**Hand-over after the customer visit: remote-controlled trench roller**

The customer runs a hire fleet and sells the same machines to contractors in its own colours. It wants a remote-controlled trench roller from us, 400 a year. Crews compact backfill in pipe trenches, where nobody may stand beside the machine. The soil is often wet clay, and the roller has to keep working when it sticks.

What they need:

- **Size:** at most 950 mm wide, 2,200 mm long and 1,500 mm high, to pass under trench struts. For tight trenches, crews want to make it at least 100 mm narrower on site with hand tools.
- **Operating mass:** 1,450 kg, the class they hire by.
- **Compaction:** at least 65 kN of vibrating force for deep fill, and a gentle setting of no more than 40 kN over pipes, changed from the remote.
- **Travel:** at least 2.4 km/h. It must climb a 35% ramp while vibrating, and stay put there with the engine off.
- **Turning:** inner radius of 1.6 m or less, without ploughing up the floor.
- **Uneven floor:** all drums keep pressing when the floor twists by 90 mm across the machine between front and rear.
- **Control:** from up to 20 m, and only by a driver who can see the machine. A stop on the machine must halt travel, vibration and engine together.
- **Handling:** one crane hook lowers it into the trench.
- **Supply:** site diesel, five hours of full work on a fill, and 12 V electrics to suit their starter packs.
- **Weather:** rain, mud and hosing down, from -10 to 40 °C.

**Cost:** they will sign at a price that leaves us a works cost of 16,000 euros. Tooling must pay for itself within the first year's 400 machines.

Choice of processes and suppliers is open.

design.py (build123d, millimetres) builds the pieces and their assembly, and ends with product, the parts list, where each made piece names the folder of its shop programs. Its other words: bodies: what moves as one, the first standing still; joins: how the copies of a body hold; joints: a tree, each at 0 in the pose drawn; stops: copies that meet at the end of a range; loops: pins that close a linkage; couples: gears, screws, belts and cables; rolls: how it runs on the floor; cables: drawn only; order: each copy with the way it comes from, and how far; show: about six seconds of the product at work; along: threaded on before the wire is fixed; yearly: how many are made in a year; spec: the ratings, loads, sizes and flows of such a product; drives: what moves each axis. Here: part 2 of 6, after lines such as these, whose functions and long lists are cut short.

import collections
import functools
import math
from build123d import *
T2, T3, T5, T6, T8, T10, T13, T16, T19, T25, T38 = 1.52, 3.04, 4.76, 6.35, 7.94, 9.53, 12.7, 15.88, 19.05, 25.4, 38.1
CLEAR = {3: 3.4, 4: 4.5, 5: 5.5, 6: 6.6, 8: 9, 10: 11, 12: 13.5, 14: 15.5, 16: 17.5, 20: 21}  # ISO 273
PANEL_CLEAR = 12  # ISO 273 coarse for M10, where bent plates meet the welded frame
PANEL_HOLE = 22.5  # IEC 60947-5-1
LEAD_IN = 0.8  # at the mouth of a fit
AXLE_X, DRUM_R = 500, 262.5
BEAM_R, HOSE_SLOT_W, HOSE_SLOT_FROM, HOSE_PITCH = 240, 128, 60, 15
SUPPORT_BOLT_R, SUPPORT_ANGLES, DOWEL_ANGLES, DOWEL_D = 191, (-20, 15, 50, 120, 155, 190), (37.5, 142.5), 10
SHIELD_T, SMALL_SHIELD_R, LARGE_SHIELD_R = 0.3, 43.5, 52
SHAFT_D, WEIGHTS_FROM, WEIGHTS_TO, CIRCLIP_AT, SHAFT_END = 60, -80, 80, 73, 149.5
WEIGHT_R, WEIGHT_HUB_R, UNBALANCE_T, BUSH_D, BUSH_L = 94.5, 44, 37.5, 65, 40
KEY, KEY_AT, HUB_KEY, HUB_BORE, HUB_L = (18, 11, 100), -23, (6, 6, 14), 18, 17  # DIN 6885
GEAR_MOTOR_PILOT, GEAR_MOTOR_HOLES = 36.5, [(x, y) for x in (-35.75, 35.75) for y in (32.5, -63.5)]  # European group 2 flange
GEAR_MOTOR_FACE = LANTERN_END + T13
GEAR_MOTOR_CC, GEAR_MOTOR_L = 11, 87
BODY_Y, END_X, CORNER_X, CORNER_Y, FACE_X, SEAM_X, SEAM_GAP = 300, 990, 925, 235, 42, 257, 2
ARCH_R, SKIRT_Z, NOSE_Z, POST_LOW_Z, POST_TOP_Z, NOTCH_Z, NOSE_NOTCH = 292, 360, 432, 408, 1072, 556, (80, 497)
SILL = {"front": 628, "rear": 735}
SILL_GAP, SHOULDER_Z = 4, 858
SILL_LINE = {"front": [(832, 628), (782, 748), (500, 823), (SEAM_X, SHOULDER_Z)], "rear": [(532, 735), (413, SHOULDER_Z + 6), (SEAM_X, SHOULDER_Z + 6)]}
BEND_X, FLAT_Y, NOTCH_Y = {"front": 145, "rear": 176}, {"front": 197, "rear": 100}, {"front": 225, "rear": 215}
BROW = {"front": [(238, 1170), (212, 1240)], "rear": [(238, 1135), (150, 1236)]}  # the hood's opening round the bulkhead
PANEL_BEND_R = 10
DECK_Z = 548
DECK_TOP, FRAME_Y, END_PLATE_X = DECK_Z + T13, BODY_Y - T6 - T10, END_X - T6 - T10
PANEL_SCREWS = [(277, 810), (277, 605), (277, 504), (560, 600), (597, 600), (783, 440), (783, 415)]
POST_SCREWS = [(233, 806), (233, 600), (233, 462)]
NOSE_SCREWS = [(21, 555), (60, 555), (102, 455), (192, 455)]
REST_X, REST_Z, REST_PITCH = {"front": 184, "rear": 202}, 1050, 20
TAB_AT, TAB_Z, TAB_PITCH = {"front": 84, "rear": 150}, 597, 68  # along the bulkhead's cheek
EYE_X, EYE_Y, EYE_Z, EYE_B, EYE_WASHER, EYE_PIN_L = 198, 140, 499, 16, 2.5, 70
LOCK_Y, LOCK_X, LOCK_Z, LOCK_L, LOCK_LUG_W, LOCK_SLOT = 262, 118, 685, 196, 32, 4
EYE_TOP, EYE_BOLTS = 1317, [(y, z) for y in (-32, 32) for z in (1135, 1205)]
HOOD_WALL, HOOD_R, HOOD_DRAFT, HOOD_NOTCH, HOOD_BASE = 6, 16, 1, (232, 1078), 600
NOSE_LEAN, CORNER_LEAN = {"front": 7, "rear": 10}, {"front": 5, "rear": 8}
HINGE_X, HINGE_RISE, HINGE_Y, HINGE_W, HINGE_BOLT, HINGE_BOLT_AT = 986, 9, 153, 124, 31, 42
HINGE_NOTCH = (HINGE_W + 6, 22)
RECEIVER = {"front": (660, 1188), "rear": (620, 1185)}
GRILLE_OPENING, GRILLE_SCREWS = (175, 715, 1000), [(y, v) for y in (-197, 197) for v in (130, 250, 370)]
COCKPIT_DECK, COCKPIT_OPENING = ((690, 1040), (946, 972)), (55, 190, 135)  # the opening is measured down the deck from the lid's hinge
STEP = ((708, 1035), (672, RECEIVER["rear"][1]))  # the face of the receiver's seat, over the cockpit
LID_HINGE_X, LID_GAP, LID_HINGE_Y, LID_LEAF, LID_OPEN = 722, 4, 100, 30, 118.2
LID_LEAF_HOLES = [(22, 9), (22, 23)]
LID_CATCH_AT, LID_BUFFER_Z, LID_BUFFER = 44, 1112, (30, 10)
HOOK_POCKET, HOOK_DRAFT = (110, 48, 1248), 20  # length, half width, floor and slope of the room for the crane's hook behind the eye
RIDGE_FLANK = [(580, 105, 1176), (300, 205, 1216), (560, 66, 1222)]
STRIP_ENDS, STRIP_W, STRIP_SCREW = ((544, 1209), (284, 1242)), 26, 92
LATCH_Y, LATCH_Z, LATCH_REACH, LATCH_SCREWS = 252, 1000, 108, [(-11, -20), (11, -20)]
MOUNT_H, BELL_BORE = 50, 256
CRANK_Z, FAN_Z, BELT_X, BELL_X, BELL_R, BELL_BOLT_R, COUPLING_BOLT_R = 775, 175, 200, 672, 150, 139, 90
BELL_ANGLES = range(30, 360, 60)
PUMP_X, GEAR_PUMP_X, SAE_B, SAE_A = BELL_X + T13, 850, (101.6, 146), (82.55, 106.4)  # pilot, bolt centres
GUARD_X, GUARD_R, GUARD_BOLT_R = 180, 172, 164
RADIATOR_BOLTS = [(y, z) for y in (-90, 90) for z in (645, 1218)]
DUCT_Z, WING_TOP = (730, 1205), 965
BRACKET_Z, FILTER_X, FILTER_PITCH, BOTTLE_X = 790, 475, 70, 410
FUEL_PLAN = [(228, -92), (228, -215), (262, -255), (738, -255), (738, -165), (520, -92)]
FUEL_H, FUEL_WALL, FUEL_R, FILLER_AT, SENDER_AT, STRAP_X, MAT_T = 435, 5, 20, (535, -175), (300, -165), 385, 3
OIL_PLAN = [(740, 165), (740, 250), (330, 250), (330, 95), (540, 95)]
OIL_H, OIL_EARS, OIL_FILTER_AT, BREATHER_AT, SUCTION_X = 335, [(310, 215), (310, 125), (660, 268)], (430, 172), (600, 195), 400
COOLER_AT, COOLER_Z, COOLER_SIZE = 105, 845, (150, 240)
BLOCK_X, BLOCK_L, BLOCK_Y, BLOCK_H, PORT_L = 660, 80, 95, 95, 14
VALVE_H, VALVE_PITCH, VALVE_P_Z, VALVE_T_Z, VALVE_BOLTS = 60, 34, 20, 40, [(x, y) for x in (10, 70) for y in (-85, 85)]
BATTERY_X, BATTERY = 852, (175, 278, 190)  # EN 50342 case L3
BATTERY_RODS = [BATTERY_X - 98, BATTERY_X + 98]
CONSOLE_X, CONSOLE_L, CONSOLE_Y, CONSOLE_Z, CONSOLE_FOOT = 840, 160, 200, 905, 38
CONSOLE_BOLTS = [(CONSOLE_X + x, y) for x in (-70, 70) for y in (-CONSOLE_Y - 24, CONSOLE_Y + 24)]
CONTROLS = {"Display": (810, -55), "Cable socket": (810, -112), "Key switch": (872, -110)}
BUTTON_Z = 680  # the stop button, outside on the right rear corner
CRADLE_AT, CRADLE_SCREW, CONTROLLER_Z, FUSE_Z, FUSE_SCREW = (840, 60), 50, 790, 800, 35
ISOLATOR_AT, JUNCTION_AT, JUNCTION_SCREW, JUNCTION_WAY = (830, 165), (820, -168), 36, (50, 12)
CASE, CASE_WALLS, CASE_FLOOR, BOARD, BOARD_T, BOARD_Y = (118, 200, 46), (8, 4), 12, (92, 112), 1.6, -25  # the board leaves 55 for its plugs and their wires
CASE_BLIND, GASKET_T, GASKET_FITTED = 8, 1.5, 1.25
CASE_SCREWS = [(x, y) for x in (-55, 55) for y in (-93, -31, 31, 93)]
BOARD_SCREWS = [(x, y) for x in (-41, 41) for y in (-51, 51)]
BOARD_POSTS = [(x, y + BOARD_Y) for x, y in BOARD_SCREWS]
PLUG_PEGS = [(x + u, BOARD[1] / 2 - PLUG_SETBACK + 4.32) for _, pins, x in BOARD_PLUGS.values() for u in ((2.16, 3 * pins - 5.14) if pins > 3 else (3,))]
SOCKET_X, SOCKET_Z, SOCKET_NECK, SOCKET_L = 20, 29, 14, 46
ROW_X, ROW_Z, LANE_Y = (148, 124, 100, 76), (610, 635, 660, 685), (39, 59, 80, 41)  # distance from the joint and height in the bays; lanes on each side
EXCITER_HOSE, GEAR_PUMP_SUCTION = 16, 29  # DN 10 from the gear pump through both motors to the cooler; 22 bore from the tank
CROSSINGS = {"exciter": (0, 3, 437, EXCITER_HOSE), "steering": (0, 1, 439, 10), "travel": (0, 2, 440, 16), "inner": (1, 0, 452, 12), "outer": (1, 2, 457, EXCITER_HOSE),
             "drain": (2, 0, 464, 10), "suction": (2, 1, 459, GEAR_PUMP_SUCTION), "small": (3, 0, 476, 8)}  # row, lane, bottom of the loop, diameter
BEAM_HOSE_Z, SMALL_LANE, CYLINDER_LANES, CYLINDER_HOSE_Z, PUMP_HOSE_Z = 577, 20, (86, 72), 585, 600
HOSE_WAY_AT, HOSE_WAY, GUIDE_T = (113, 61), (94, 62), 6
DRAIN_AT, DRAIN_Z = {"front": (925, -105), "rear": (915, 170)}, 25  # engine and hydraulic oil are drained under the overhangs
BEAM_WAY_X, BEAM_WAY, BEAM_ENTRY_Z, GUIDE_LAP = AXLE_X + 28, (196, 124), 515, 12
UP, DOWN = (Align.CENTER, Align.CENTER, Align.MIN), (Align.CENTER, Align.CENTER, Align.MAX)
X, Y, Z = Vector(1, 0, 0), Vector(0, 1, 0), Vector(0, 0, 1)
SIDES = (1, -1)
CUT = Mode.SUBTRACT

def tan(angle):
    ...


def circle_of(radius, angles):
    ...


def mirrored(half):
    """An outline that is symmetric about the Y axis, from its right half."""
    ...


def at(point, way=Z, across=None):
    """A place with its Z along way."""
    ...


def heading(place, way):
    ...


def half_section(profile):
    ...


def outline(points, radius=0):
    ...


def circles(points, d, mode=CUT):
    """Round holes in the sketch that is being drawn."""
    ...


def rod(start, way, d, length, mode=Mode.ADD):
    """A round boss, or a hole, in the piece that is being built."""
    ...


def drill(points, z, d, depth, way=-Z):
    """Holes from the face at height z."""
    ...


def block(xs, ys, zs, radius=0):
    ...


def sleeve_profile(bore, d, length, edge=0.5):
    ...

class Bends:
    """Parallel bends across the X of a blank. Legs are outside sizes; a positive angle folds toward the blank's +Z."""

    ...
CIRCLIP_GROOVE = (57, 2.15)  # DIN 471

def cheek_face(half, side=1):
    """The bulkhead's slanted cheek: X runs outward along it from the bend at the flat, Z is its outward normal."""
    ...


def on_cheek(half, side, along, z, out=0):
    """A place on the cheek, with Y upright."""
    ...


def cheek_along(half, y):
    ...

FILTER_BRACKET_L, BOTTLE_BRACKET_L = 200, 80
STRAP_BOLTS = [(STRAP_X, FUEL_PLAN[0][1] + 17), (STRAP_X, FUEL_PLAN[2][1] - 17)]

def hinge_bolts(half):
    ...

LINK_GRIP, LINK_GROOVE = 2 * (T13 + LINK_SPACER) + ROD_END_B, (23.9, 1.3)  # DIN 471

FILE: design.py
def make_lock_bar():
    with BuildPart() as bar:
        with BuildSketch():
            SlotCenterPoint((LOCK_L / 2, 0), (0, 0), LOCK_LUG_W)
            circles([(0, 0)], 12.5)
            with Locations((LOCK_L, 0)):
                SlotCenterToCenter(LOCK_SLOT, 12.5, mode=CUT)  # takes the pin within half a degree of straight
        extrude(amount=T10)
    return bar.part


LOCK_PIN_X = {"rear": LOCK_X, "front": LOCK_L - LOCK_X}
LOCK_LUG_Y = {"rear": LOCK_Y - T10, "front": LOCK_Y + T10 + 1}  # inner face


def lock_lug_root(half):
    """The long edge of the mitre that lies on the bulkhead's cheek, with Z square to it."""
    start, way, _ = cheek_face(half)
    return at((start[0] + way.X * cheek_along(half, LOCK_LUG_Y[half] + T10) - LOCK_PIN_X[half], 0, 0), (way.Y, 0, way.X), Y)


def lock_lug_blank(half):
    with BuildSketch() as blank:
        Circle(LOCK_LUG_W / 2)
        Rectangle(lock_lug_root(half).position.X + 1, LOCK_LUG_W, align=(Align.MIN, Align.CENTER))
        Circle(12.5 / 2, mode=CUT)
    return blank.sketch


def lock_lug(half):
    with BuildPart() as lug:
        extrude(lock_lug_blank(half), T10, dir=Z)
        split(bisect_by=Plane(lock_lug_root(half)), keep=Keep.BOTTOM)
    return lug.part


def make_rear_lock_lug():
    return lock_lug("rear")


def make_front_lock_lug():
    return lock_lug("front")


# ---------------------------------------------------------------- bulkheads and panels

def bulkhead_bends(half):
    run, rise = BEND_X[half] - FACE_X, BODY_Y - FLAT_Y[half]
    post, slant, turn = SEAM_X - SEAM_GAP / 2 - BEND_X[half], math.hypot(run, rise), math.degrees(math.atan2(rise, run))
    return Bends(T6, PANEL_BEND_R, [post, slant, 2 * FLAT_Y[half], slant, post], [turn, 90 - turn, 90 - turn, turn])


BULKHEAD = {half: bulkhead_bends(half) for half in SILL}
COOLER_BOLTS = [(u * (COOLER_SIZE[0] / 2 - 12), v * (COOLER_SIZE[1] / 2 - 12)) for u in SIDES for v in SIDES]


def bulkhead_blank(half):
    """Drawn about its middle; the right end lies on the +Y side of the half."""
    bends = BULKHEAD[half]
    end = bends.length / 2

    def on_slant(along):
        return bends.starts[3] - end + along

    def across(y):
        return on_slant(cheek_along(half, y))

    def on_post(x):
        return end - (SEAM_X - SEAM_GAP / 2 - x)

    (lip_y, lip_z), (brow_y, brow_z) = BROW[half]
    notch, lip = across(NOTCH_Y[half]), across(lip_y - 4)
    with BuildSketch() as blank:
        with Locations((end, 0)):
            Polygon(*mirrored([(notch, NOTCH_Z), (notch, POST_LOW_Z), (end - 10, POST_LOW_Z), (end, POST_LOW_Z + 16), (end, SHOULDER_Z), (on_post(HOOD_NOTCH[0] - 2), POST_TOP_Z),
                               (lip, POST_TOP_Z), (lip, lip_z - 2), (across(brow_y - 3), brow_z - 5)]), align=None)
        fillet(blank.vertices().filter_by(lambda v: abs(v.Y - NOTCH_Z) < 0.1), 15)
        with Locations((end, 0)):
            for s in SIDES:
                circles([(s * on_post(x), z) for x, z in POST_SCREWS], PANEL_CLEAR)
                circles([(s * on_slant(TAB_AT[half] + way * TAB_PITCH / 2), TAB_Z) for way in SIDES], PANEL_CLEAR)
                circles([(s * on_post(REST_X[half] + way * REST_PITCH / 2), REST_Z) for way in SIDES], CLEAR[6])
                circles([(s * across(LATCH_Y) + u, LATCH_Z + v) for u, v in LATCH_SCREWS], 6)
            if half == "front":
                circles(RADIATOR_BOLTS, CLEAR[8])
                # The radiator's air leaves on the left, through 0.07 m2
                with Locations((112, sum(DUCT_Z) / 2)), GridLocations(1, 46, 1, 10):
                    RectangleRounded(136, 39, 5, mode=CUT)
                with Locations((on_slant(68), (DUCT_Z[0] + WING_TOP) / 2)), GridLocations(1, 44, 1, 5):
                    RectangleRounded(100, 36, 5, mode=CUT)
            else:
                circles(EYE_BOLTS, CLEAR[12])
                circles([(on_slant(COOLER_AT + u), COOLER_Z + v) for u, v in COOLER_BOLTS], CLEAR[8])
                with Locations((on_slant(COOLER_AT), COOLER_Z)), GridLocations(1, 22, 1, 9):
                    SlotOverall(110, 12, mode=CUT)  # the oil cooler's air
    return blank.sketch


def make_front_bulkhead():
    return BULKHEAD["front"].fold(bulkhead_blank("front"))


def make_rear_bulkhead():
    return BULKHEAD["rear"].fold(bulkhead_blank("rear"))


def make_hood_rest():
    with BuildPart() as rest:
        with BuildSketch():
            with Locations((0, HOOD_NOTCH[1] - REST_Z - 20)):
                RectangleRounded(36, 40, 4)
            circles([(s * REST_PITCH / 2, 0) for s in SIDES], 6)
        extrude(amount=T10)
    return rest.part


PANEL_FROM = SEAM_X + SEAM_GAP / 2
PANEL = Bends(T6, PANEL_BEND_R, [CORNER_X - PANEL_FROM, math.hypot(END_X - CORNER_X, BODY_Y - CORNER_Y), CORNER_Y - SEAM_GAP / 2], [45, 45])
BUTTON_SEAT = at(((CORNER_X + END_X) / 2, (BODY_Y + CORNER_Y) / 2, BUTTON_Z), X + Y)


def sill_edge(half, shift=(0, 0)):
    """The line between hood and panel, from the sill up to the seam; the front one is an arc."""
    points = [(x + shift[0], z + shift[1]) for x, z in SILL_LINE[half]]
    Line(*points[:2])
    ThreePointArc(*points[1:]) if half == "front" else Line(*points[1:])
    return points[0], points[-1]


def panel_blank(half, side=1):
    """Side, corner and half of the end."""
    def on_end(y):
        return PANEL.starts[2] + CORNER_Y - y

    top, step = SILL[half] - SILL_GAP, PANEL.starts[1] + PANEL.legs[1] / 2
    with BuildSketch() as blank:
        with BuildLine():
            first, last = sill_edge(half, (-PANEL_FROM - SEAM_GAP / 2, -SILL_GAP))
            Polyline(last, (-2, 415), (300, SKIRT_Z), (step - 4, SKIRT_Z), (step + 4, NOSE_Z), (on_end(NOSE_NOTCH[0]), NOSE_Z), (on_end(NOSE_NOTCH[0]), NOSE_NOTCH[1]),
                     (PANEL.length, NOSE_NOTCH[1]), (PANEL.length, top), first)
        make_face()
        Rectangle(2000, 2000, align=Align.MIN, mode=Mode.INTERSECT)
        circles([(AXLE_X - PANEL_FROM, DRUM_R)], 2 * ARCH_R)
        circles([(x - PANEL_FROM, z) for x, z in PANEL_SCREWS] + [(on_end(y), z) for y, z in NOSE_SCREWS], PANEL_CLEAR)
        circles([(on_end(y), z) for y, z in hinge_bolts(half)], CLEAR[8])
        if half == "rear" and side > 0:
            circles([(step, BUTTON_Z)], PANEL_HOLE)  # for the stop button
        if side < 0:
            mirror(about=Plane.XZ, mode=Mode.REPLACE)
    return blank.sketch


def make_front_left_panel():
    return PANEL.fold(panel_blank("front", 1))


def make_front_right_panel():
    return PANEL.fold(panel_blank("front", -1))


def make_rear_right_panel():
    return PANEL.fold(panel_blank("rear", 1))


def make_rear_left_panel():
    return PANEL.fold(panel_blank("rear", -1))


# ---------------------------------------------------------------- hoods

def facet(points, inside, inset=0):
    """The plane through three points, facing away from a point inside."""
    a, b, c = map(Vector, points)
    normal = (b - a).cross(c - a).normalized()
    return Plane(a, z_dir=normal if normal.dot(a - Vector(inside)) > 0 else -normal).offset(-inset)


def faceted(stock, facets, inside, inset):
    """Cuts each facet, and its mirror image, off a body."""
    with BuildPart() as body:
        add(stock)
        for points in facets:
            for side in SIDES:
                split(bisect_by=facet([(x, side * y, z) for x, y, z in points], inside, inset), keep=Keep.BOTTOM)
    return body.part


def leaning(a, b, z, lean):
    """A wall that stands on the line a to b at height z and leans inward."""
    way = (Vector(*b) - Vector(*a)).normalized() * (100 * tan(lean))
    return [(*a, z), (*b, z), (a[0] + way.Y, a[1] - way.X, z + 100)]


def crown(x, z, radius, inset, xs=(0, 1000), low=HOOD_BASE):
    """A roof that is domed both ways, with its top at x, z."""
    with BuildPart() as body:
        with Locations((x, 0, z - radius)):
            Sphere(radius - inset, rotation=(90, 0, 0))
        add(block(xs, (-350, 350), (low, 1400)), mode=Mode.INTERSECT)
    return body.part


def shoulders(x, z, slope, inset, radius=2900, y=292):
    """The slanted flanks above the side creases, which arch over the length of the hood."""
    y -= inset / math.sin(math.radians(slope))
    axis = Axis((x, 0, z - radius), Y)
    with BuildSketch(Plane((x, 0, z), x_dir=Y, z_dir=X)) as section:
        Polygon(*mirrored([(y - h / tan(slope), h) for h in (-900, 200)]), align=None)
    with BuildPart() as body:
        revolve(section.sketch.rotate(axis, -35), axis, 70)
    return body.part


def rounded(body, inset):
    body = body.solid()
    return body.fillet(HOOD_R - inset, body.edges().filter_by(lambda e: e.center().Z > body.bounding_box().min.Z + 1))


def blended(first, others, inset):
    """Rounded bodies, joined one by one, each with a fillet where it rises from the rest."""
    with BuildPart() as form:
        add(rounded(first, inset))
        for body, radius in others:
            add(rounded(body, inset))
            fillet(form.edges(Select.NEW).filter_by(lambda e: e.center().Z > SHOULDER_Z and e.is_interior), radius + inset)
    return form.part


def hinge_pin(half):
    return Vector(HINGE_X, 0, SILL[half] + HINGE_RISE)


def on_nose(half, y, up, out=0):
    """A place on the outside of the hood's end wall, measured up from the hinge pin, which lies in the middle of that wall."""
    lean = math.radians(NOSE_LEAN[half])
    normal, rise = Vector(math.cos(lean), 0, math.sin(lean)), Vector(-math.sin(lean), 0, math.cos(lean))
    return at(hinge_pin(half) + Y * y + rise * up + normal * (HOOD_WALL / 2 + out), normal, Y)


def hood_walls(half):
    return [leaning((0, BODY_Y), (900, BODY_Y), SILL[half], HOOD_DRAFT), leaning((CORNER_X, BODY_Y), (END_X, CORNER_Y), SILL[half], CORNER_LEAN[half]),
            [tuple(on_nose(half, y, up).position) for y, up in ((100, 0), (-100, 0), (0, 100))],
            leaning((FACE_X, FLAT_Y[half]), (BEND_X[half], BODY_Y), HOOD_NOTCH[1], HOOD_DRAFT), leaning((FACE_X, -100), (FACE_X, 100), HOOD_NOTCH[1], HOOD_DRAFT)]


BAY, RIDGE_INSIDE = (500, 0, 900), (300, 0, 1200)


@functools.cache
def front_form(inset=0):
    """The front hood as a solid; with the wall as inset, its inside."""
    x, z = RECEIVER["front"]
    main = faceted(crown(-20, 1277, 2300, inset) & shoulders(0, 1139, 60, inset), hood_walls("front"), BAY, inset)
    ridge = faceted(crown(-20, 1283, 3300, inset, (60, 700), 1130), [[(100, 85, 1270), (600, 80, 1190), (600, 55, 1230)], [(612, 50, 1190), (612, -50, 1190), (595, 0, 1230)],
                                                                     [(80, 50, 1265), (80, -50, 1265), (84, 0, 1284)]], RIDGE_INSIDE, inset)
    seat = faceted(block((x - 100, x + 100), (-150, 150), (z - 70, z - inset)), [[(x - 50, 52, z), (x + 50, 52, z), (x, 62, z - 30)], [(x + 52, 50, z), (x + 52, -50, z), (x + 66, 0, z - 30)]], (x, 0, z - 40), inset)
    return blended(main, [(ridge, 10), (seat, 8)], inset)


def hook_pocket(inset):
    """A dish in the end of the ridge, so that hook or shackle passes through the lifting eye with the hood shut."""
    (length, y, floor), wider = HOOK_POCKET, inset * tan(45 - HOOK_DRAFT / 2)
    with BuildPart() as pocket:
        with BuildSketch(Plane.XY.offset(floor - inset)):
            RectangleRounded(2 * (length + wider), 2 * (y + wider), 24 + wider)
        extrude(amount=60, taper=-HOOK_DRAFT)
        fillet(pocket.edges().group_by(Axis.Z)[0], 8 + inset)
    return pocket.part


@functools.cache
def rear_form(inset=0):
    """The rear hood as a solid: the low cockpit, the high bay, the ridge on it and the receiver's seat."""
    walls, (front, back), top = hood_walls("rear"), COCKPIT_DECK, RECEIVER["rear"][1]
    step = [(x, y, z) for (x, z), y in zip((STEP[0], *STEP), (50, -50, 0))]
    high = faceted(crown(0, 1252, 2500, inset) & shoulders(150, 1125, 50, inset), walls + [[(675, 295, 1002), (612, 293, 1090), (657, 225, 1110)], [(684, 135, 1050), (688, 228, 1056), (622, 222, 1163)]], BAY, inset)
    high = faceted(high, [step], BAY, inset + 12)
    ridge = faceted(crown(0, 1277, 2900, inset, (0, 700), 1150) & shoulders(150, 1125, 50, inset + 2), walls, BAY, inset + 2)
    ridge = faceted(ridge, [RIDGE_FLANK, [(574, 50, top), (574, -50, top), (552, 0, 1230)]], RIDGE_INSIDE, inset)
    low = faceted(block((500, 1100), (-350, 350), (HOOD_BASE, 1400)), walls, BAY, inset)
    low = faceted(low, [[(back[0], 50, back[1]), (back[0], -50, back[1]), (front[0], 0, front[1])], [(903, 296, 940), (675, 295, 1002), (946, 228, 975)]], (800, 0, 800), inset)
    seat = faceted(block((520, 800), (-350, 350), (990, top - inset)), [step, [(STEP[0][0], 135, STEP[0][1]), (600, 152, STEP[0][1]), (STEP[1][0], 105, top)]], (600, 0, 1100), inset)
    with BuildPart() as form:
        add(blended(high, [(ridge, 1 if inset else 5), (low, 8), (seat, 4)], inset))
        add(hook_pocket(inset), mode=CUT)
        fillet(form.edges(Select.NEW), 8 - inset)
    return form.part


def brow_corners(half):
    """The opening round the bulkhead, seen along Y; the hood's inside clears the bulkhead's edge."""
    start, way, normal = cheek_face(half)
    return [(round(start[0] + way.X * cheek_along(half, y) - normal.X * HOOD_WALL), z) for y, z in [(BROW[half][0][0], HOOD_NOTCH[1]), *BROW[half]]]


def side_trim(half):
    """What is routed off the hood's sides and open end, seen along Y."""
    brow = brow_corners(half)
    with BuildSketch() as trim:
        with BuildLine():
            first, last = sill_edge(half)
            Polyline(last, HOOD_NOTCH, *brow, (0, brow[-1][1]), (0, 500), (1100, 500), (1100, SILL[half]), first)
        make_face()
        fillet(trim.vertices().filter_by(lambda v: (round(v.X), round(v.Y)) in (HOOD_NOTCH, SILL_LINE[half][1], *brow)), 10)
    return trim.sketch


def nose_trim(half):
    """The notches for the hinges, and the front hood's air inlet, seen along X."""
    with BuildSketch() as trim:
        with Locations((HINGE_Y, SILL[half]), (-HINGE_Y, SILL[half])):
            RectangleRounded(HINGE_NOTCH[0], 2 * HINGE_NOTCH[1], 5)
        if half == "front":
            y, low, high = GRILLE_OPENING
            add(outline(mirrored([(y, low), (y, high)]), 25))
    return trim.sketch


def cockpit_trim():
    near, far, y = COCKPIT_OPENING
    return outline([(near, -y), (far, -y), (far, y), (near, y)], 20)


DECK_SLOPE = math.degrees(math.atan2(COCKPIT_DECK[0][1] - COCKPIT_DECK[1][1], COCKPIT_DECK[1][0] - COCKPIT_DECK[0][0]))
LID_SEAT = Pos(LID_HINGE_X, 0, COCKPIT_DECK[0][1] - (LID_HINGE_X - COCKPIT_DECK[0][0]) * tan(DECK_SLOPE)) * Rot(0, DECK_SLOPE, 0)  # on the deck, under the lid's hinge pin


def strip_seat(side):
    """The middle of the rubbing strip on the ridge's flank."""
    plane = facet([(x, side * y, z) for x, y, z in RIDGE_FLANK], RIDGE_INSIDE)
    a, b = (Vector(x, plane.origin.Y - ((x - plane.origin.X) * plane.z_dir.X + (z - plane.origin.Z) * plane.z_dir.Z) / plane.z_dir.Y, z) for x, z in STRIP_ENDS)
    return at((a + b) / 2, plane.z_dir, (b - a).normalized()), (b - a).length


def keeper_seat(half, side):
    z = LATCH_Z + LATCH_REACH
    return on_cheek(half, side, cheek_along(half, LATCH_Y), z, (HOOD_NOTCH[1] - z) * tan(HOOD_DRAFT)) * Rot(-HOOD_DRAFT, 0, 0)


def buffer_seat():
    """The open lid leans on a rubber buffer."""
    (x, z), (top_x, top_z) = STEP
    return at((x + (top_x - x) * (LID_BUFFER_Z - z) / (top_z - z), 0, LID_BUFFER_Z), (top_z - z, 0, x - top_x), Y)


def catch_seat():
    """On the hood's tail, under the middle of the lid's skirt."""
    return LID_PLACE * LID.place(*LID_CATCH, T6 + LID_GAP) * FLIP


def hood_holes(half):
    """(place on the outside, diameter) of each drilled hole."""
    holes = [(on_nose(half, s * HINGE_Y + way * HINGE_BOLT, HINGE_BOLT_AT), CLEAR[8]) for s in SIDES for way in SIDES]
    holes += [(keeper_seat(half, s), CLEAR[6]) for s in SIDES] + [(Pos(RECEIVER[half][0], 0, RECEIVER[half][1]), PANEL_HOLE)]
    if half == "front":
        return holes + [(on_nose(half, y, up), CLEAR[6]) for y, up in GRILLE_SCREWS]
    holes += [(strip_seat(s)[0] * Pos(way * STRIP_SCREW, 0, 0), CLEAR[6]) for s in SIDES for way in SIDES]
    holes += [(buffer_seat(), CLEAR[6]), (catch_seat(), PANEL_HOLE)]
    return holes + [(LID_SEAT * Pos(u, s * LID_HINGE_Y - v, 0), CLEAR[4]) for s in SIDES for u, v in LID_LEAF_HOLES]


def hood(half, form):
    with BuildPart() as shell:
        add(form(0))
        add(form(HOOD_WALL), mode=CUT)
        extrude(Plane.XZ * side_trim(half), 400, both=True, mode=CUT)
        extrude(Plane.YZ.offset(900) * nose_trim(half), 100, dir=X, mode=CUT)
        if half == "rear":
            extrude(LID_SEAT * cockpit_trim(), 2 * HOOD_WALL, both=True, mode=CUT)
        for place, d in hood_holes(half):
            with Locations(place):
                Cylinder(d / 2, 2 * HOOD_WALL + 6, mode=CUT)
    return shell.part


def make_front_hood():
    return hood("front", front_form)


def make_rear_hood():
    return hood("rear", rear_form)


def make_grille():
    """Drawn up from the hinge pin."""
    with BuildPart() as grille:
        with BuildSketch():
            add(outline(mirrored([(224, 16), (210, 396)]), 14))
            with Locations((0, 222)), GridLocations(85, 15, 4, 18):
                SlotOverall(80, 11, mode=CUT)
            circles(GRILLE_SCREWS, CLEAR[6])
            circles([(s * HINGE_Y + way * HINGE_BOLT, HINGE_BOLT_AT) for s in SIDES for way in SIDES], CLEAR[8])
        extrude(amount=T3)
    return grille.part


LID_FROM, LID_SKIRT_TURN = 6, 90 - DECK_SLOPE - NOSE_LEAN["rear"]
LID_PLACE = LID_SEAT * Pos(LID_FROM, 0, LID_GAP + T6) * Rot(180, 0, 0)
LID_SKIRT_AT = on_nose("rear", 0, 0, LID_GAP + T6)
LID_TOP_L = (LID_SKIRT_AT.position - LID_PLACE.position).dot(heading(LID_SKIRT_AT, Z)) / heading(LID_PLACE, X).dot(heading(LID_SKIRT_AT, Z))
LID = Bends(T6, [HOOD_R + LID_GAP, 10], [LID_TOP_L, 66, 24], [LID_SKIRT_TURN, -35])
LID_SCREWS = [(u - LID_FROM, -s * LID_HINGE_Y - v) for s in SIDES for u, v in LID_LEAF_HOLES]
LID_CATCH = (LID.starts[1] + LID_CATCH_AT, 0)


def lid_blank():
    """It widens toward the tail, and its skirt flares into a grip."""
    side = [(0, 148), (LID.lines[0] - 22, 196), (LID.length, 196)]
    with BuildSketch() as blank:
        Polygon(*[(x, -y) for x, y in side], *reversed(side), align=None)
        fillet(blank.vertices().group_by(Axis.X)[0] + blank.vertices().group_by(Axis.X)[-1], 8)
        circles(LID_SCREWS, CLEAR[4])
        circles([LID_CATCH], CLEAR[6])
    return blank.sketch


def make_cockpit_lid():
    return LID.fold(lid_blank())


def make_ridge_strip():
    with BuildPart() as strip:
        with BuildSketch():
            RectangleRounded(round(strip_seat(1)[1]), STRIP_W, 10)
            circles([(s * STRIP_SCREW, 0) for s in SIDES], CLEAR[6])
        extrude(amount=T3)
    return strip.part


def make_hinge_backing():
    """Spreads the hinge screws' load on the rear hood, as the grille does on the front one"""
    with BuildPart() as plate:
        with BuildSketch():
            SlotCenterToCenter(2 * HINGE_BOLT, 30)
            circles([(s * HINGE_BOLT, 0) for s in SIDES], CLEAR[8])
        extrude(amount=T3)
    return plate.part


def make_stud_plate():
    """Bonded inside the hood for the gas spring"""
    with BuildPart() as plate:
        with BuildSketch():
            RectangleRounded(60, 70, 8)
            Circle(4, mode=CUT)
        extrude(amount=T8)
    return plate.part


# ---------------------------------------------------------------- tanks, brackets and controls

RIB_R, RIB_DEPTH = 40, 6  # grooves that keep the long walls flat
FUEL_RIBS = [(x, y + way * (RIB_R - RIB_DEPTH)) for y, way, xs in ((FUEL_PLAN[0][1], 1, (330, 440)), (FUEL_PLAN[2][1], -1, (330, 440, 550, 650))) for x in xs] + [(640, -96)]
FILLER_BORE, SENDER_D, MAT_INSET, MAT_R = 50, 40, 14, 12


@functools.cache
def fuel_form(inset=0):
    with BuildPart() as form:
        with BuildSketch(Plane.XY.offset(inset)):
            add(outline(FUEL_PLAN, FUEL_R + 6))
            if inset:
                offset(amount=-inset)
        extrude(amount=FUEL_H - 2 * inset, dir=Z)
        fillet(form.edges().group_by(Axis.Z)[0] + form.edges().group_by(Axis.Z)[-1], FUEL_R - inset)
        drill(FUEL_RIBS, FUEL_H, 2 * (RIB_R + inset), FUEL_H)
    return form.part


def make_fuel_tank():
    """28 litres."""
    with BuildPart() as tank:
        add(fuel_form())
        add(fuel_form(FUEL_WALL), mode=CUT)
        drill([FILLER_AT], FUEL_H, FILLER_BORE, 2 * FUEL_WALL)
        drill([SENDER_AT], FUEL_H, SENDER_D, 2 * FUEL_WALL)
    return tank.part

def make_hose_guide():
    """A grommet over the deck's opening; each row of hoses is pushed in along its slit."""
    with BuildPart() as guide:
        with BuildSketch():
            with Locations(HOSE_WAY_AT):
                RectangleRounded(*(size + 18 for size in HOSE_WAY), 6)
            for row, lane, _, d in CROSSINGS.values():
                circles([(ROW_X[row], LANE_Y[lane])], d + 0.5)
            with Locations(*[(x, LANE_Y[0]) for x in ROW_X]):
                Rectangle(3, 2 * HOSE_WAY[1], align=(Align.CENTER, Align.MIN), mode=CUT)
        extrude(amount=GUIDE_T, dir=Z)
    return guide.part


BEAM_HOSES = [((k - 3.5) * HOSE_PITCH, (-1) ** k * (53 - HOSE_PITCH * (k // 2))) for k in range(8)]  # place in the beam's slot, lane on the deck
EXCITER_LINES = (0, 7)  # the outer two feed the vibration motor, and begin their bend in the grommet


def make_beam_grommet():
    """A comb under the deck: it keeps the beam's hoses off the steel edge, and the drums' dirt out of the bay"""
    share = (DECK_Z - BEAM_ENTRY_Z) / (BEAM_HOSE_Z - BEAM_ENTRY_Z)
    with BuildPart() as grommet:
        with BuildSketch():
            with Locations((BEAM_WAY_X - AXLE_X, 0)):
                RectangleRounded(*(size + 2 * GUIDE_LAP for size in BEAM_WAY), 20)
            Rectangle(2 * BEAM_HOSES[-1][0], 8, mode=CUT)
            for k, (x, lane) in enumerate(BEAM_HOSES):
                width, ahead, behind = (26, 12, 6) if k in EXCITER_LINES else (14, 10, 4)
                reach = round(abs(lane) * share) + ahead
                with Locations((x, math.copysign((reach - behind) / 2, lane))):
                    RectangleRounded(width, reach + behind, 4, mode=CUT)
        extrude(amount=GUIDE_T)
    return grommet.part


def make_tank_mat():
    with BuildPart() as mat:
        with BuildSketch() as plan:
            add(outline(FUEL_PLAN))
            offset(amount=-MAT_INSET, kind=Kind.INTERSECTION)
            fillet(plan.vertices(), MAT_R)
        extrude(amount=MAT_T, dir=Z)
    return mat.part


STRAP_W, STRAP_SHEET, STRAP_FOOT, STRAP_DRAW = 30, 2.28, 26, 5  # the outer foot stands off the deck, so its bolt draws the strap tight on any tank
STRAP_SPAN, STRAP_H = FUEL_PLAN[0][1] - FUEL_PLAN[2][1] + 2 * STRAP_SHEET, MAT_T + FUEL_H + STRAP_SHEET
STRAP = Bends(STRAP_SHEET, [3, FUEL_R, FUEL_R, 3], [STRAP_FOOT + STRAP_SHEET, STRAP_H, STRAP_SPAN, STRAP_H - STRAP_DRAW, STRAP_FOOT + STRAP_SHEET], [90, -90, -90, 90])


def strap_blank():
    hole = STRAP_FOOT + STRAP_SHEET - (STRAP_BOLTS[0][1] - FUEL_PLAN[0][1])
    with BuildSketch() as blank:
        RectangleRounded(STRAP.length, STRAP_W, 4, align=(Align.MIN, Align.CENTER))
        circles([(hole, 0), (STRAP.length - hole, 0)], CLEAR[8])
    return blank.sketch


def make_tank_strap():
    return STRAP.fold(strap_blank())


def make_oil_tank_floor():
    with BuildPart() as floor:
        with BuildSketch():
            add(outline(OIL_PLAN))
            offset(amount=5)
            circles(OIL_EARS[:2], 44, Mode.ADD)
            circles([(OIL_EARS[2][0], OIL_EARS[2][1] - 8)], 44, Mode.ADD)
            circles(OIL_EARS, CLEAR[8])
        extrude(amount=T3, dir=Z)
    return floor.part


OIL_FILTER_BORE, OIL_FILTER_BOLT = 82, 58
OIL_FILTER_BOLTS = [(OIL_FILTER_AT[0], OIL_FILTER_AT[1] + s * OIL_FILTER_BOLT) for s in SIDES]


def make_oil_tank_top():
    with BuildPart() as top:
        with BuildSketch():
            add(outline(OIL_PLAN))
            offset(amount=4)
            circles([OIL_FILTER_AT], OIL_FILTER_BORE)
            circles([BREATHER_AT], 22)
        extrude(amount=T3, dir=Z)
    return top.part


def make_oil_tank_flange():
    """Welded on the top, which closes the filter's bolt holes from below."""
    with BuildPart() as flange:
        with BuildSketch():
            circles([OIL_FILTER_AT], OIL_FILTER_BORE + 28, Mode.ADD)
            with Locations(OIL_FILTER_AT):
                SlotCenterToCenter(2 * OIL_FILTER_BOLT, 30, rotation=90)
            with Locations(((OIL_FILTER_AT[0] + BREATHER_AT[0]) / 2 + 14, BREATHER_AT[1])):
                RectangleRounded(BREATHER_AT[0] - OIL_FILTER_AT[0] + 28, 56, 12)
            circles([OIL_FILTER_AT], OIL_FILTER_BORE)
            circles(OIL_FILTER_BOLTS, 8)
            circles([BREATHER_AT], 20)
        extrude(amount=T13)
    return flange.part


BOSS_THREAD = (20, 1.5)


def make_tank_boss():
    with BuildPart() as boss:
        Cylinder(19, T13, align=UP)
        Hole(BOSS_THREAD[0] / 2)
    return boss.part


OIL_SIDES = [math.dist(a, b) for a, b in zip(OIL_PLAN, OIL_PLAN[1:] + OIL_PLAN[:1])]
OIL_KNEE = math.degrees(math.atan2(OIL_PLAN[0][1] - OIL_PLAN[4][1], OIL_PLAN[0][0] - OIL_PLAN[4][0]))
OIL_OUTER = Bends(T3, 3, OIL_SIDES[:3], [90, 90])
OIL_INNER = Bends(T3, 3, [OIL_SIDES[3] - T3, OIL_SIDES[4] - T3 - 0.5], [OIL_KNEE])
OIL_BOSSES = {"Sight glass": (OIL_OUTER.starts[2] + 78, 45 - OIL_H), "Drain nipple": (21, T3 - DRAIN_Z)}
SUCTION_AT, SUCTION_TUBE = (SUCTION_X - OIL_PLAN[3][0] - T3, DECK_TOP + T3 - ROW_Z[2]), (24, 20)


def oil_wall_blank(bends):
    with BuildSketch() as blank:
        Rectangle(bends.length, OIL_H, align=(Align.MIN, Align.MAX))
        if bends is OIL_OUTER:
            circles(OIL_BOSSES.values(), BOSS_THREAD[0] + 2)
        else:
            circles([SUCTION_AT], SUCTION_TUBE[0] + 0.2)
    return blank.sketch


def make_oil_tank_outer_wall():
    return OIL_OUTER.fold(oil_wall_blank(OIL_OUTER))


def make_oil_tank_inner_wall():
    return OIL_INNER.fold(oil_wall_blank(OIL_INNER))


BRACKET = Bends(T5, 5, [45, BRACKET_Z + 20 - DECK_TOP], [90])


def bracket_blank(length, holes):
    with BuildSketch() as blank:
        RectangleRounded(BRACKET.length, length, 6, align=(Align.MIN, Align.CENTER))
        circles([(45 - 28, s * (length / 2 - 18)) for s in SIDES] + [(BRACKET.length - 20, y) for y in holes], CLEAR[8])
    return blank.sketch


FILTER_BLANK, BOTTLE_BLANK = (FILTER_BRACKET_L, (-FILTER_PITCH, 0, FILTER_PITCH)), (BOTTLE_BRACKET_L, (0,))


def make_filter_bracket():
    return BRACKET.fold(bracket_blank(*FILTER_BLANK))


def make_bottle_bracket():
    return BRACKET.fold(bracket_blank(*BOTTLE_BLANK))


PLATE_SPIGOT_D = BELL_BORE - 0.05


def pump_plate_blank():
    with BuildSketch() as blank:
        Circle(BELL_R + 5)
        Circle(SAE_B[0] / 2, mode=CUT)  # SAE J744 B
        circles(circle_of(BELL_BOLT_R, BELL_ANGLES), CLEAR[10])
        circles(circle_of(SAE_B[1] / 2, (0, 180)), 12)
    return blank.sketch


def make_pump_plate():
    """Its spigot centres the pump in the flywheel housing's bore."""
    r = PLATE_SPIGOT_D / 2
    with BuildPart() as plate:
        extrude(pump_plate_blank(), T16)
        revolve(half_section([(r, T13), (2 * r, T13), (2 * r, T16), (r - LEAD_IN, T16), (r, T16 - LEAD_IN)]), Axis.Z, mode=CUT)
        revolve(half_section([(0, 0), (SAE_B[0] / 2 + LEAD_IN, 0), (SAE_B[0] / 2, LEAD_IN), (0, LEAD_IN)]), Axis.Z, mode=CUT)
    return plate.part


GUARD_BOLTS = circle_of(GUARD_BOLT_R, (60, -60, 120, -120))


def make_fan_guard():
    """One of two halves, which close the shroud round the fan's shaft."""
    with BuildPart() as guard:
        with BuildSketch():
            Circle(GUARD_R)
            Rectangle(GUARD_R, 2 * GUARD_R, align=(Align.MIN, Align.CENTER), mode=Mode.INTERSECT)
            Circle(16, mode=CUT)
            for r in range(50, 152, 11):
                spoke = math.degrees(7 / r)
                for start in (-90, -30, 30):
                    SlotArc(CenterArc((0, 0), r, start + spoke, 60 - 2 * spoke, mode=Mode.PRIVATE), 8, mode=CUT)
            circles(GUARD_BOLTS[:2], CLEAR[6])
        extrude(amount=T2)
    return guard.part


def make_battery_clamp():
    with BuildPart() as clamp:
        with BuildSketch():
            RectangleRounded(BATTERY_RODS[1] - BATTERY_RODS[0] + 24, 30, 6)
            circles([(x - BATTERY_X, 0) for x in BATTERY_RODS], CLEAR[8])
        extrude(amount=T6)
    return clamp.part


CONSOLE_H = CONSOLE_Z - DECK_TOP
CONSOLE = Bends(T3, 3, [CONSOLE_FOOT + T3, CONSOLE_H, 2 * CONSOLE_Y, CONSOLE_H, CONSOLE_FOOT + T3], [90, -90, -90, 90])
CASE_FEET = [(x, y) for x in (-25, 25) for y in (-45, 45)]


def console_blank():
    """From the foot at -Y over the top to the foot at +Y."""
    middle = CONSOLE.length / 2
    with BuildSketch() as blank:
        RectangleRounded(CONSOLE.length, CONSOLE_L, 4, align=(Align.MIN, Align.CENTER))
        circles([(middle + math.copysign(middle - (CONSOLE_Y + CONSOLE_FOOT - abs(y)), y), CONSOLE_X - x) for x, y in CONSOLE_BOLTS], CLEAR[8])
        circles([(middle + y, CONSOLE_X - x) for x, y in (*CONTROLS.values(), ISOLATOR_AT)], PANEL_HOLE)
        with Locations((middle + JUNCTION_AT[1], CONSOLE_X - JUNCTION_AT[0])):
            RectangleRounded(*JUNCTION_WAY, 4, rotation=90, mode=CUT)
            circles([(0, s * JUNCTION_SCREW) for s in SIDES], CLEAR[6])
        circles([(middle + CRADLE_AT[1] + s * CRADLE_SCREW, CONSOLE_X - CRADLE_AT[0]) for s in SIDES], CLEAR[6])
        circles([(CONSOLE.starts[1] + CONTROLLER_Z + v - DECK_TOP, u) for u, v in CASE_FEET], CLEAR[4])
        circles([(CONSOLE.starts[3] + CONSOLE_Z - FUSE_Z, s * FUSE_SCREW) for s in SIDES], CLEAR[6])
    return blank.sketch


def make_console():
    return CONSOLE.fold(console_blank())


VALVE_Y, VALVE_YS = 112, [VALVE_PITCH * (k - 2.5) for k in range(6)]
*COIL_YS, BYPASS_Y = VALVE_YS  # large and small amplitude, brake, left, right; the bypass
O_RING, O_RING_SEAT = (12, 2), (15.875, 1.5)  # bore and cord; the seat squeezes it by a quarter
VALVE_CAVITY, VALVE_OUTLET, GALLERY_D, CAVITY_MOUTH, CAVITY_CONE = [(18.5, 26.5), (17, 46.5), (15, 54)], 9, 10.5, 22, 30  # each step's diameter and depth
CAVITY_THREAD, PORT_THREAD = (20, 1.5, 12), (12, 1.5, 13)  # diameter, pitch, length; the ports are ISO 9974-1, sealed on the milled face
VALVE_PORTS = [(-VALVE_PITCH, VALVE_P_Z), (0, VALVE_T_Z)]  # pressure, return


def cavity_section():
    """Stepped, with a cone before each land: a seal passes the galleries in a wider bore, and meets only its own land."""
    (d, _, length), radii = CAVITY_THREAD, [bore / 2 for bore, _ in VALVE_CAVITY]
    side = [(CAVITY_MOUTH / 2, 0), (d / 2, (d - CAVITY_MOUTH) / 2 / tan(CAVITY_CONE)), (d / 2, -length), (radii[0], -length)]
    for wide, narrow, (_, depth) in zip(radii, radii[1:], VALVE_CAVITY):
        side += [(wide, -depth), (narrow, (narrow - wide) / tan(CAVITY_CONE) - depth)]
    return half_section([(0, 0), *side, (radii[-1], -VALVE_CAVITY[-1][1]), (0, -VALVE_CAVITY[-1][1])])


def make_valve_block():
    """Six cartridges lie across a pressure and a return gallery. Five switch their outlet in the orifice block below from return to pressure.
    The sixth senses that block's highest load and spills the rest of the pump's flow, 21 bar above that load and at 220 bar at most."""
    cavities = [(BLOCK_L / 2, y) for y in VALVE_YS]
    with BuildPart() as cavity:
        revolve(cavity_section(), Axis.Z)
    with BuildPart() as valve:
        add(block((0, BLOCK_L), (-VALVE_Y, VALVE_Y), (0, VALVE_H)))
        drill(cavities, VALVE_H, VALVE_OUTLET, VALVE_H)
        with Locations(*[(x, y, VALVE_H) for x, y in cavities]):
            add(cavity.part, mode=CUT)
        drill(cavities, 0, *O_RING_SEAT, Z)
        drill(VALVE_BOLTS, VALVE_H, CLEAR[8], VALVE_H)
        for y, z in VALVE_PORTS:
            rod((BLOCK_L / 2, -VALVE_Y, z), Y, GALLERY_D, 2 * VALVE_Y, CUT)
            rod((0, y, z), X, GALLERY_D, BLOCK_L / 2, CUT)
            for start, way in (((0, y, z), X), ((BLOCK_L / 2, -VALVE_Y, z), Y), ((BLOCK_L / 2, VALVE_Y, z), -Y)):
                rod(start, way, PORT_THREAD[0], PORT_THREAD[2], CUT)
    return valve.part


def case_pocket():
    """The long walls are thick enough for the lid's screws."""
    with BuildSketch() as pocket:
        RectangleRounded(*(size - 2 * wall for size, wall in zip(CASE, CASE_WALLS)), 6)
    return pocket.sketch


def make_controller_case():
    with BuildPart() as case:
        with BuildSketch():
            RectangleRounded(*CASE[:2], 4)
        extrude(amount=CASE[2])
        extrude(Plane.XY.offset(CASE_FLOOR) * case_pocket(), CASE[2], dir=Z, mode=CUT)
        drill(CASE_SCREWS, CASE[2], 4, 12)
        drill(BOARD_POSTS, CASE_FLOOR, 3, CASE_BLIND)
        drill(CASE_FEET, 0, 4, CASE_BLIND, Z)
        for s in SIDES:
            rod((s * SOCKET_X, CASE[1] / 2, SOCKET_Z), -Y, PANEL_HOLE, CASE_WALLS[1], CUT)
    return case.part


def make_lid_gasket():
    with BuildPart() as gasket:
        with BuildSketch():
            RectangleRounded(*CASE[:2], 4)
            add(case_pocket(), mode=CUT)
            circles(CASE_SCREWS, CLEAR[4])
        extrude(amount=GASKET_T)
    return gasket.part


def make_controller_lid():
    with BuildPart() as lid:
        with BuildSketch():
            RectangleRounded(*CASE[:2], 4)
            circles(CASE_SCREWS, CLEAR[4])
        extrude(amount=T5)
    return lid.part


def make_controller_board():
    with BuildPart() as board:
        with BuildSketch():
            Rectangle(*BOARD)
            circles(BOARD_SCREWS, 3.2)
            circles(PLUG_PEGS, 3)
        extrude(amount=BOARD_T)
    return board.part


# ---------------------------------------------------------------- standard fasteners

NIPPLE_THREAD = 5.5
ACROSS_FLATS = {4: 7, 6: 10, 8: 13, 10: 16, 12: 18, 16: 24}
HEX_HEAD = {6: 4, 8: 5.3, 10: 6.4, 12: 7.5, 16: 10}  # ISO 4017
SOCKET_HEAD = {3: (5.5, 2.5), 4: (7, 3), 6: (10, 5), 8: (13, 6), 10: (16, 8), 16: (24, 14)}  # ISO 4762: head, key
BUTTON_HEAD = {4: (7.6, 2.2, 2.5), 6: (10.5, 3.3, 4), 8: (14, 4.4, 5), 10: (17.5, 5.5, 6)}  # ISO 7380: head, height, key
FLANGE_HEAD = {12: (26.6, 16, 11.5, "8.8", 24, 0.89), 14: (30.5, 18, 12.8, "10.9", 35, 1.1)}  # DIN 6921: flange, flats, height, class, grams of the head and a mm
LOCK_NUT = {6: (5.2, 7), 8: (6.8, 9.2), 12: (10.8, 14.4), 16: (14.8, 19.6)}  # ISO 7040: hexagon, in all


def hexagon(flats, height, z=0):
    edge = 0.065 * flats
    with BuildPart() as prism:
        with BuildSketch(Plane.XY.offset(z)):
            RegularPolygon(flats / 2, 6, major_radius=False)
        extrude(amount=height)
        revolve(half_section([(0, z), (0.49 * flats, z), (0.59 * flats, z + edge), (0.59 * flats, z + height - edge), (0.49 * flats, z + height), (0, z + height)]), Axis.Z, mode=Mode.INTERSECT)
    return prism.part


def shank(d, length):
    tip = min(0.6, d / 10)
    return [(0, -length), (d / 2 - tip, -length), (d / 2, tip - length), (d / 2, 0)]


def key_socket(key, top, depth):
    with BuildSketch(Plane.XY.offset(top - depth)) as socket:
        RegularPolygon(key / 2, 6, major_radius=False)
    return socket.sketch


def make_hex_bolt(d, length):
    with BuildPart() as bolt:
        revolve(half_section([*shank(d, length), (0, 0)]), Axis.Z)
        add(hexagon(ACROSS_FLATS[d], HEX_HEAD[d]))
    return bolt.part


def make_flange_bolt(d, length):
    flange, flats, height, *_ = FLANGE_HEAD[d]
    with BuildPart() as bolt:
        revolve(half_section([*shank(d, length), (flange / 2, 0), (flange / 2, 1.8), (0.59 * flats, 3.6), (0, 3.6)]), Axis.Z)
        add(hexagon(flats, height - 2, 2))
    return bolt.part


SHOULDER_THREAD = 22.4


def make_shoulder_screw():
    """ISO 7379, 20 x 70 with M16. The cylinder's ball sits on its ground shoulder."""
    with BuildPart() as screw:
        revolve(half_section([*shank(16, EYE_PIN_L + SHOULDER_THREAD)[:-1], (8, -EYE_PIN_L), (9.98, -EYE_PIN_L), (9.98, 0), (15, 0), (15, 13), (14, 14), (0, 14)]), Axis.Z)
        extrude(key_socket(10, 14, 8), 8, mode=CUT)
    return screw.part


def make_grease_nipple():
    """DIN 71412 A, with its ball check."""
    with BuildPart() as nipple:
        revolve(half_section([*shank(6, NIPPLE_THREAD), (3, 3), (2.45, 4.4), (2.45, 5.8), (3.25, 6.8), (3.25, 7.9), (1.6, 10.5), (0, 10.5)]), Axis.Z)
        with BuildSketch():
            RegularPolygon(7 / 2, 6, major_radius=False, rotation=30)
        extrude(amount=3)
        rod((0, 0, 10), Z, 2, 1, CUT)
        with Locations((0, 0, 9.6)):
            Sphere(0.9)
        rod((0, 0, -NIPPLE_THREAD), Z, 2.5, NIPPLE_THREAD + 3, CUT)
    return nipple.part


def make_relief_vent():
    with BuildPart() as vent:
        revolve(half_section([*shank(6, NIPPLE_THREAD), (4, 0), (4, 8), (3, 9), (0, 9)]), Axis.Z)
        add(hexagon(9, 4))
    return vent.part


def make_socket_screw(d, length):
    head, key = SOCKET_HEAD[d]
    with BuildPart() as screw:
        revolve(half_section([*shank(d, length), (head / 2, 0), (head / 2, 0.9 * d), (head / 2 - 0.1 * d, d), (0, d)]), Axis.Z)
        extrude(key_socket(key, d, 0.55 * d), d, mode=CUT)
    return screw.part


def make_button_screw(d, length):
    head, height, key = BUTTON_HEAD[d]
    with BuildPart() as screw:
        with BuildSketch(Plane.XZ):
            with BuildLine():
                Polyline((0.62 * key, height), (0, height), *shank(d, length), (head / 2, 0), (head / 2, 0.15 * height))
                RadiusArc((0.62 * key, height), (head / 2, 0.15 * height), 0.55 * head)
            make_face()
        revolve(axis=Axis.Z)
        extrude(key_socket(key, height, 0.6 * height), d, mode=CUT)
    return screw.part


def make_lock_nut(d):
    height, top = LOCK_NUT[d]
    with BuildPart() as nut:
        add(hexagon(ACROSS_FLATS[d], height))
        revolve(half_section([(0, height), (0.47 * ACROSS_FLATS[d], height), (0.4 * ACROSS_FLATS[d], top), (0, top)]), Axis.Z)
        Hole(d / 2)
    return nut.part


def make_thin_nut(d, flats, height):
    with BuildPart() as nut:
        add(hexagon(flats, height))
        Hole(d / 2)
    return nut.part


def make_stud(d, length):
    with BuildPart() as stud:
        Cylinder(d / 2, length, align=DOWN)
        chamfer(stud.edges().filter_by(GeomType.CIRCLE), 0.6)
    return stud.part


DOWEL_L = 45


def make_dowel():
    with BuildPart() as dowel:
        Cylinder(DOWEL_D / 2, DOWEL_L, align=UP)
        chamfer(dowel.edges().filter_by(GeomType.CIRCLE), 1)
    return dowel.part


def make_key(size):
    with BuildPart() as key:
        with BuildSketch():
            SlotOverall(size[2], size[0])
        extrude(amount=size[1])
    return key.part


CLEVIS_L, CLEVIS_HOLE_AT = 30, 24.5


def make_clevis_pin():
    with BuildPart() as pin:
        revolve(half_section([(0, -CLEVIS_L), (4.8, -CLEVIS_L), (6, 3 - CLEVIS_L), (6, 0), (10, 0), (10, 2.4), (8.4, 4), (0, 4)]), Axis.Z)
        rod((-10, 0, -CLEVIS_HOLE_AT), X, 3.2, 20, CUT)
    return pin.part


def make_spring_clip():
    wire, length = 2.5, 45
    grip, loop, bend, y = (12 + wire) / 2 + 0.05, 2.4 * wire, 2 * wire, 3.2 * wire
    x = math.sqrt((grip + bend) ** 2 - y ** 2)
    back = -x - math.sqrt((bend + loop) ** 2 - (y - loop) ** 2)
    f, g, tip = loop / (loop + bend), grip / (grip + bend), length + back - loop - wire / 2
    with BuildPart() as clip:
        with BuildLine() as path:
            Line((tip, 0), (back, 0))
            a = TangentArc((back, 0), (back + f * (-x - back), loop + f * (y - loop)), tangent=(-1, 0))
            b = TangentArc(a @ 1, (-g * x, g * y), tangent=a % 1)
            c = TangentArc(b @ 1, (g * x, g * y), tangent=b % 1)
            TangentArc(c @ 1, (x + 0.77 * bend, y - 0.64 * bend), tangent=c % 1)
        with BuildSketch(Plane((tip, 0, 0), z_dir=-X)):
            Circle(wire / 2)
        sweep(path=path.line)
    return clip.part


def make_link_circlip():
    inner = LINK_GROOVE[0] / 2
    with BuildPart() as ring:
        with BuildSketch():
            circles([(0, 0.6)], 2 * inner + 4.8, Mode.ADD)
            with Locations((0, -inner - 1.7)):
                RectangleRounded(12, 5.4, 1)
            Circle(inner, mode=CUT)
            Rectangle(4.2, 2 * inner, align=(Align.CENTER, Align.MAX), mode=CUT)
            circles([(s * 4, -inner - 2.2) for s in SIDES], 2)
        extrude(amount=1.2)
    return ring.part


def make_circlip():
    inner = CIRCLIP_GROOVE[0] / 2
    with BuildPart() as ring:
        with BuildSketch():
            circles([(0, 1.2)], 2 * inner + 9.2, Mode.ADD)
            with Locations((0, -inner - 2.5)):
                RectangleRounded(16.3, 9, 1)
            Circle(inner, mode=CUT)
            Rectangle(6.3, 2 * inner, align=(Align.CENTER, Align.MAX), mode=CUT)
            circles([(s * 5.6, -inner - 4.2) for s in SIDES], 2.5)
        extrude(amount=2)
    return ring.part


# ---------------------------------------------------------------- bought bearings and drive parts

def make_taper_cup(size):
    slope = tan(size["angle"])
    with BuildPart() as ring:
        revolve(half_section([(0.04 - size["apex"] * slope, 0), (size["od"] / 2 - 1.5, 0), (size["od"] / 2, 1.5), (size["od"] / 2, size["c"]), (0.04 + (size["c"] - size["apex"]) * slope, size["c"])]), Axis.Z)
    return ring.part


def make_taper_cone(size):
    """The inner ring with its rollers and cage."""
    t, b, roller, bore = size["t"], size["b"], size["roller"], size["bore"] / 2
    half = size["angle"] - size["lean"]
    low, high = t - 0.87 * b, t - 0.19 * b
    r_low, r_high = ((z - size["apex"]) * tan(size["lean"] - half) + 0.05 for z in (low, high))
    cage, flare, middle = (size["bore"] + size["od"]) / 4 + 0.2 * roller, 0.41 * b * tan(size["lean"]), (low + high) / 2
    with BuildPart() as ring:
        revolve(half_section([(cage - flare, middle - 0.41 * b), (cage + flare, middle + 0.41 * b), (cage + flare - 0.12 * roller, middle + 0.41 * b), (cage - flare - 0.12 * roller, middle - 0.41 * b)]), Axis.Z)
        with Locations(*[Rot(0, 0, 360 * k / size["n"]) * Pos(0, 0, size["apex"]) * Rot(0, size["lean"], 0) * Pos(0, 0, size["s"]) for k in range(size["n"])]):
            Cone((size["s"] - 0.34 * b) * tan(half), (size["s"] + 0.34 * b) * tan(half), 0.68 * b)
        revolve(half_section([(bore, t - b), (r_low + 0.12 * roller, t - b), (r_low + 0.12 * roller, low), (r_low, low), (r_high, high), (r_high + 0.35 * roller, high), (r_high + 0.35 * roller, t), (bore + 1.5, t), (bore, t - 1.5)]), Axis.Z)
    return ring.part


def make_grease_shield(size, r):
    """It is clamped behind the cone, and its rim runs on the cup."""
    rim = 0.1 + size["c"] - size["t"]
    with BuildPart() as shield:
        revolve(half_section([(size["bore"] / 2 + 0.05, 0), (r - SHIELD_T, 0), (r - SHIELD_T, rim), (r, rim), (r, SHIELD_T), (size["bore"] / 2 + 0.05, SHIELD_T)]), Axis.Z)
    return shield.part


def make_plain_bush():
    with BuildPart() as bush:
        revolve(half_section(sleeve_profile(SHAFT_D, BUSH_D, BUSH_L, 0.4)), Axis.Z)
    return bush.part


def make_shaft_seal():
    with BuildPart() as seal:
        revolve(half_section([(19, 0), (26, 0), (26, 6.3), (25.4, 7), (24, 7), (24, 2), (20.5, 2), (20.5, 6), (18.5, 6), (17.5, 4.5), (19, 2)]), Axis.Z)
    return seal.part


TAB_WASHER_T, SHAFT_NUT_L = 1.25, 10  # MB 9 and KM 9, DIN 5406 and DIN 981


def make_tab_washer():
    """Its tongue lies in the shaft's slot."""
    with BuildPart() as washer:
        with BuildSketch():
            Circle(28)
            with Locations(*[Rot(0, 0, 360 / 13 * k) * Pos(30, 0) for k in range(1, 13)]):
                Rectangle(8.5, 6)
            Circle(22.6, mode=CUT)
            with Locations((0, -22)):
                Rectangle(6, 4)
        extrude(amount=TAB_WASHER_T)
        add(block((27, 31), (-2.9, 2.9), (0, TAB_WASHER_T)))
        add(block((30.1, 30.1 + TAB_WASHER_T), (-2.9, 2.9), (0, 4.5)))
    return washer.part


def make_shaft_nut():
    with BuildPart() as nut:
        revolve(half_section([(22.5, 0), (28, 0), (32.5, 2.6), (32.5, SHAFT_NUT_L), (22.5, SHAFT_NUT_L)]), Axis.Z)
        with PolarLocations(32.5, 4):
            Box(5, 6, 3 * SHAFT_NUT_L, mode=CUT)
    return nut.part


def toothed(d, count, z, play=0):
    """The section of a spline or a gear coupling."""
    with BuildSketch(Plane.XY.offset(z)) as section:
        Circle(0.44 * d + play)
        with PolarLocations(0.42 * d, count):
            Rectangle(0.16 * d + 2 * play, 1.2 * d / count + 2 * play)
    return section.sketch


COUPLING_TEETH, SLEEVE_L, HUB_GAP = (35, 12), 27, 2


def make_coupling_hub():
    with BuildPart() as hub:
        Cylinder(15, HUB_L, align=UP)
        extrude(toothed(*COUPLING_TEETH, HUB_L - 10), 9)
        Hole(HUB_BORE / 2)
        add(block((-3, 3), (-HUB_BORE / 2 - 2.8, 0), (0, HUB_L)), mode=CUT)
    return hub.part


def make_coupling_sleeve():
    with BuildPart() as sleeve:
        Cylinder(23, SLEEVE_L)
        extrude(toothed(*COUPLING_TEETH, -SLEEVE_L / 2, 0.05), SLEEVE_L, mode=CUT)
    return sleeve.part


def nipples(ports, d=None):
    """Hose ends on the unit that is being built; each port is where its hose begins, the way it leaves, and its size."""
    for point, way, size in ports:
        rod(point, -way, d or size + 3, PORT_L + 4)


GEAR_MOTOR_FLANGE, GEAR_MOTOR_NOSE = 16, GEAR_MOTOR_FACE - SHAFT_END - HUB_GAP
GEAR_MOTOR_PORTS = [((s * (40 + PORT_L), -15.5, 46), X * s, EXCITER_HOSE) for s in SIDES]
GEAR_MOTOR_DRAIN = ((40 + PORT_L, 8, 70), X, 6)


def make_vibration_motor():
    with BuildPart() as motor:
        with BuildSketch():
            with Locations((0, -15.5)):
                RectangleRounded(88, 113, 8)
        extrude(amount=GEAR_MOTOR_FLANGE)
        drill(GEAR_MOTOR_HOLES, GEAR_MOTOR_FLANGE, CLEAR[8], GEAR_MOTOR_FLANGE)
        with BuildSketch(Plane.XY.offset(GEAR_MOTOR_FLANGE)):
            with Locations((0, -15.5)):
                RectangleRounded(80, 96, 34)
        extrude(amount=GEAR_MOTOR_L - GEAR_MOTOR_FLANGE)
        with Locations((0, -15.5, GEAR_MOTOR_L)), GridLocations(44, 56, 2, 2):
            Cylinder(7, 1, align=DOWN, mode=CUT)  # the cover's screws are sunk, as the drum's web passes behind them
        rod((0, 0, 0), -Z, GEAR_MOTOR_PILOT - 0.05, 5)
        nipples([*GEAR_MOTOR_PORTS, GEAR_MOTOR_DRAIN])
        rod((0, 0, -5), Z, HUB_BORE + 0.1, 72, CUT)
        rod((0, 0, 30), Z, 34.1, 21, CUT)
    return motor.part


def make_vibration_motor_shaft():
    with BuildPart() as shaft:
        rod((0, 0, -GEAR_MOTOR_NOSE), Z, HUB_BORE + 0.03, GEAR_MOTOR_NOSE + 66.9)
        rod((0, 0, 30.05), Z, 34, 20.9)
        add(block((-3, 3), (-HUB_BORE / 2 - 2.5, 0), (1.5 - GEAR_MOTOR_NOSE, 15.5 - GEAR_MOTOR_NOSE)))
    return shaft.part


MOTOR_NIPPLE, HUB_T = 8, 16
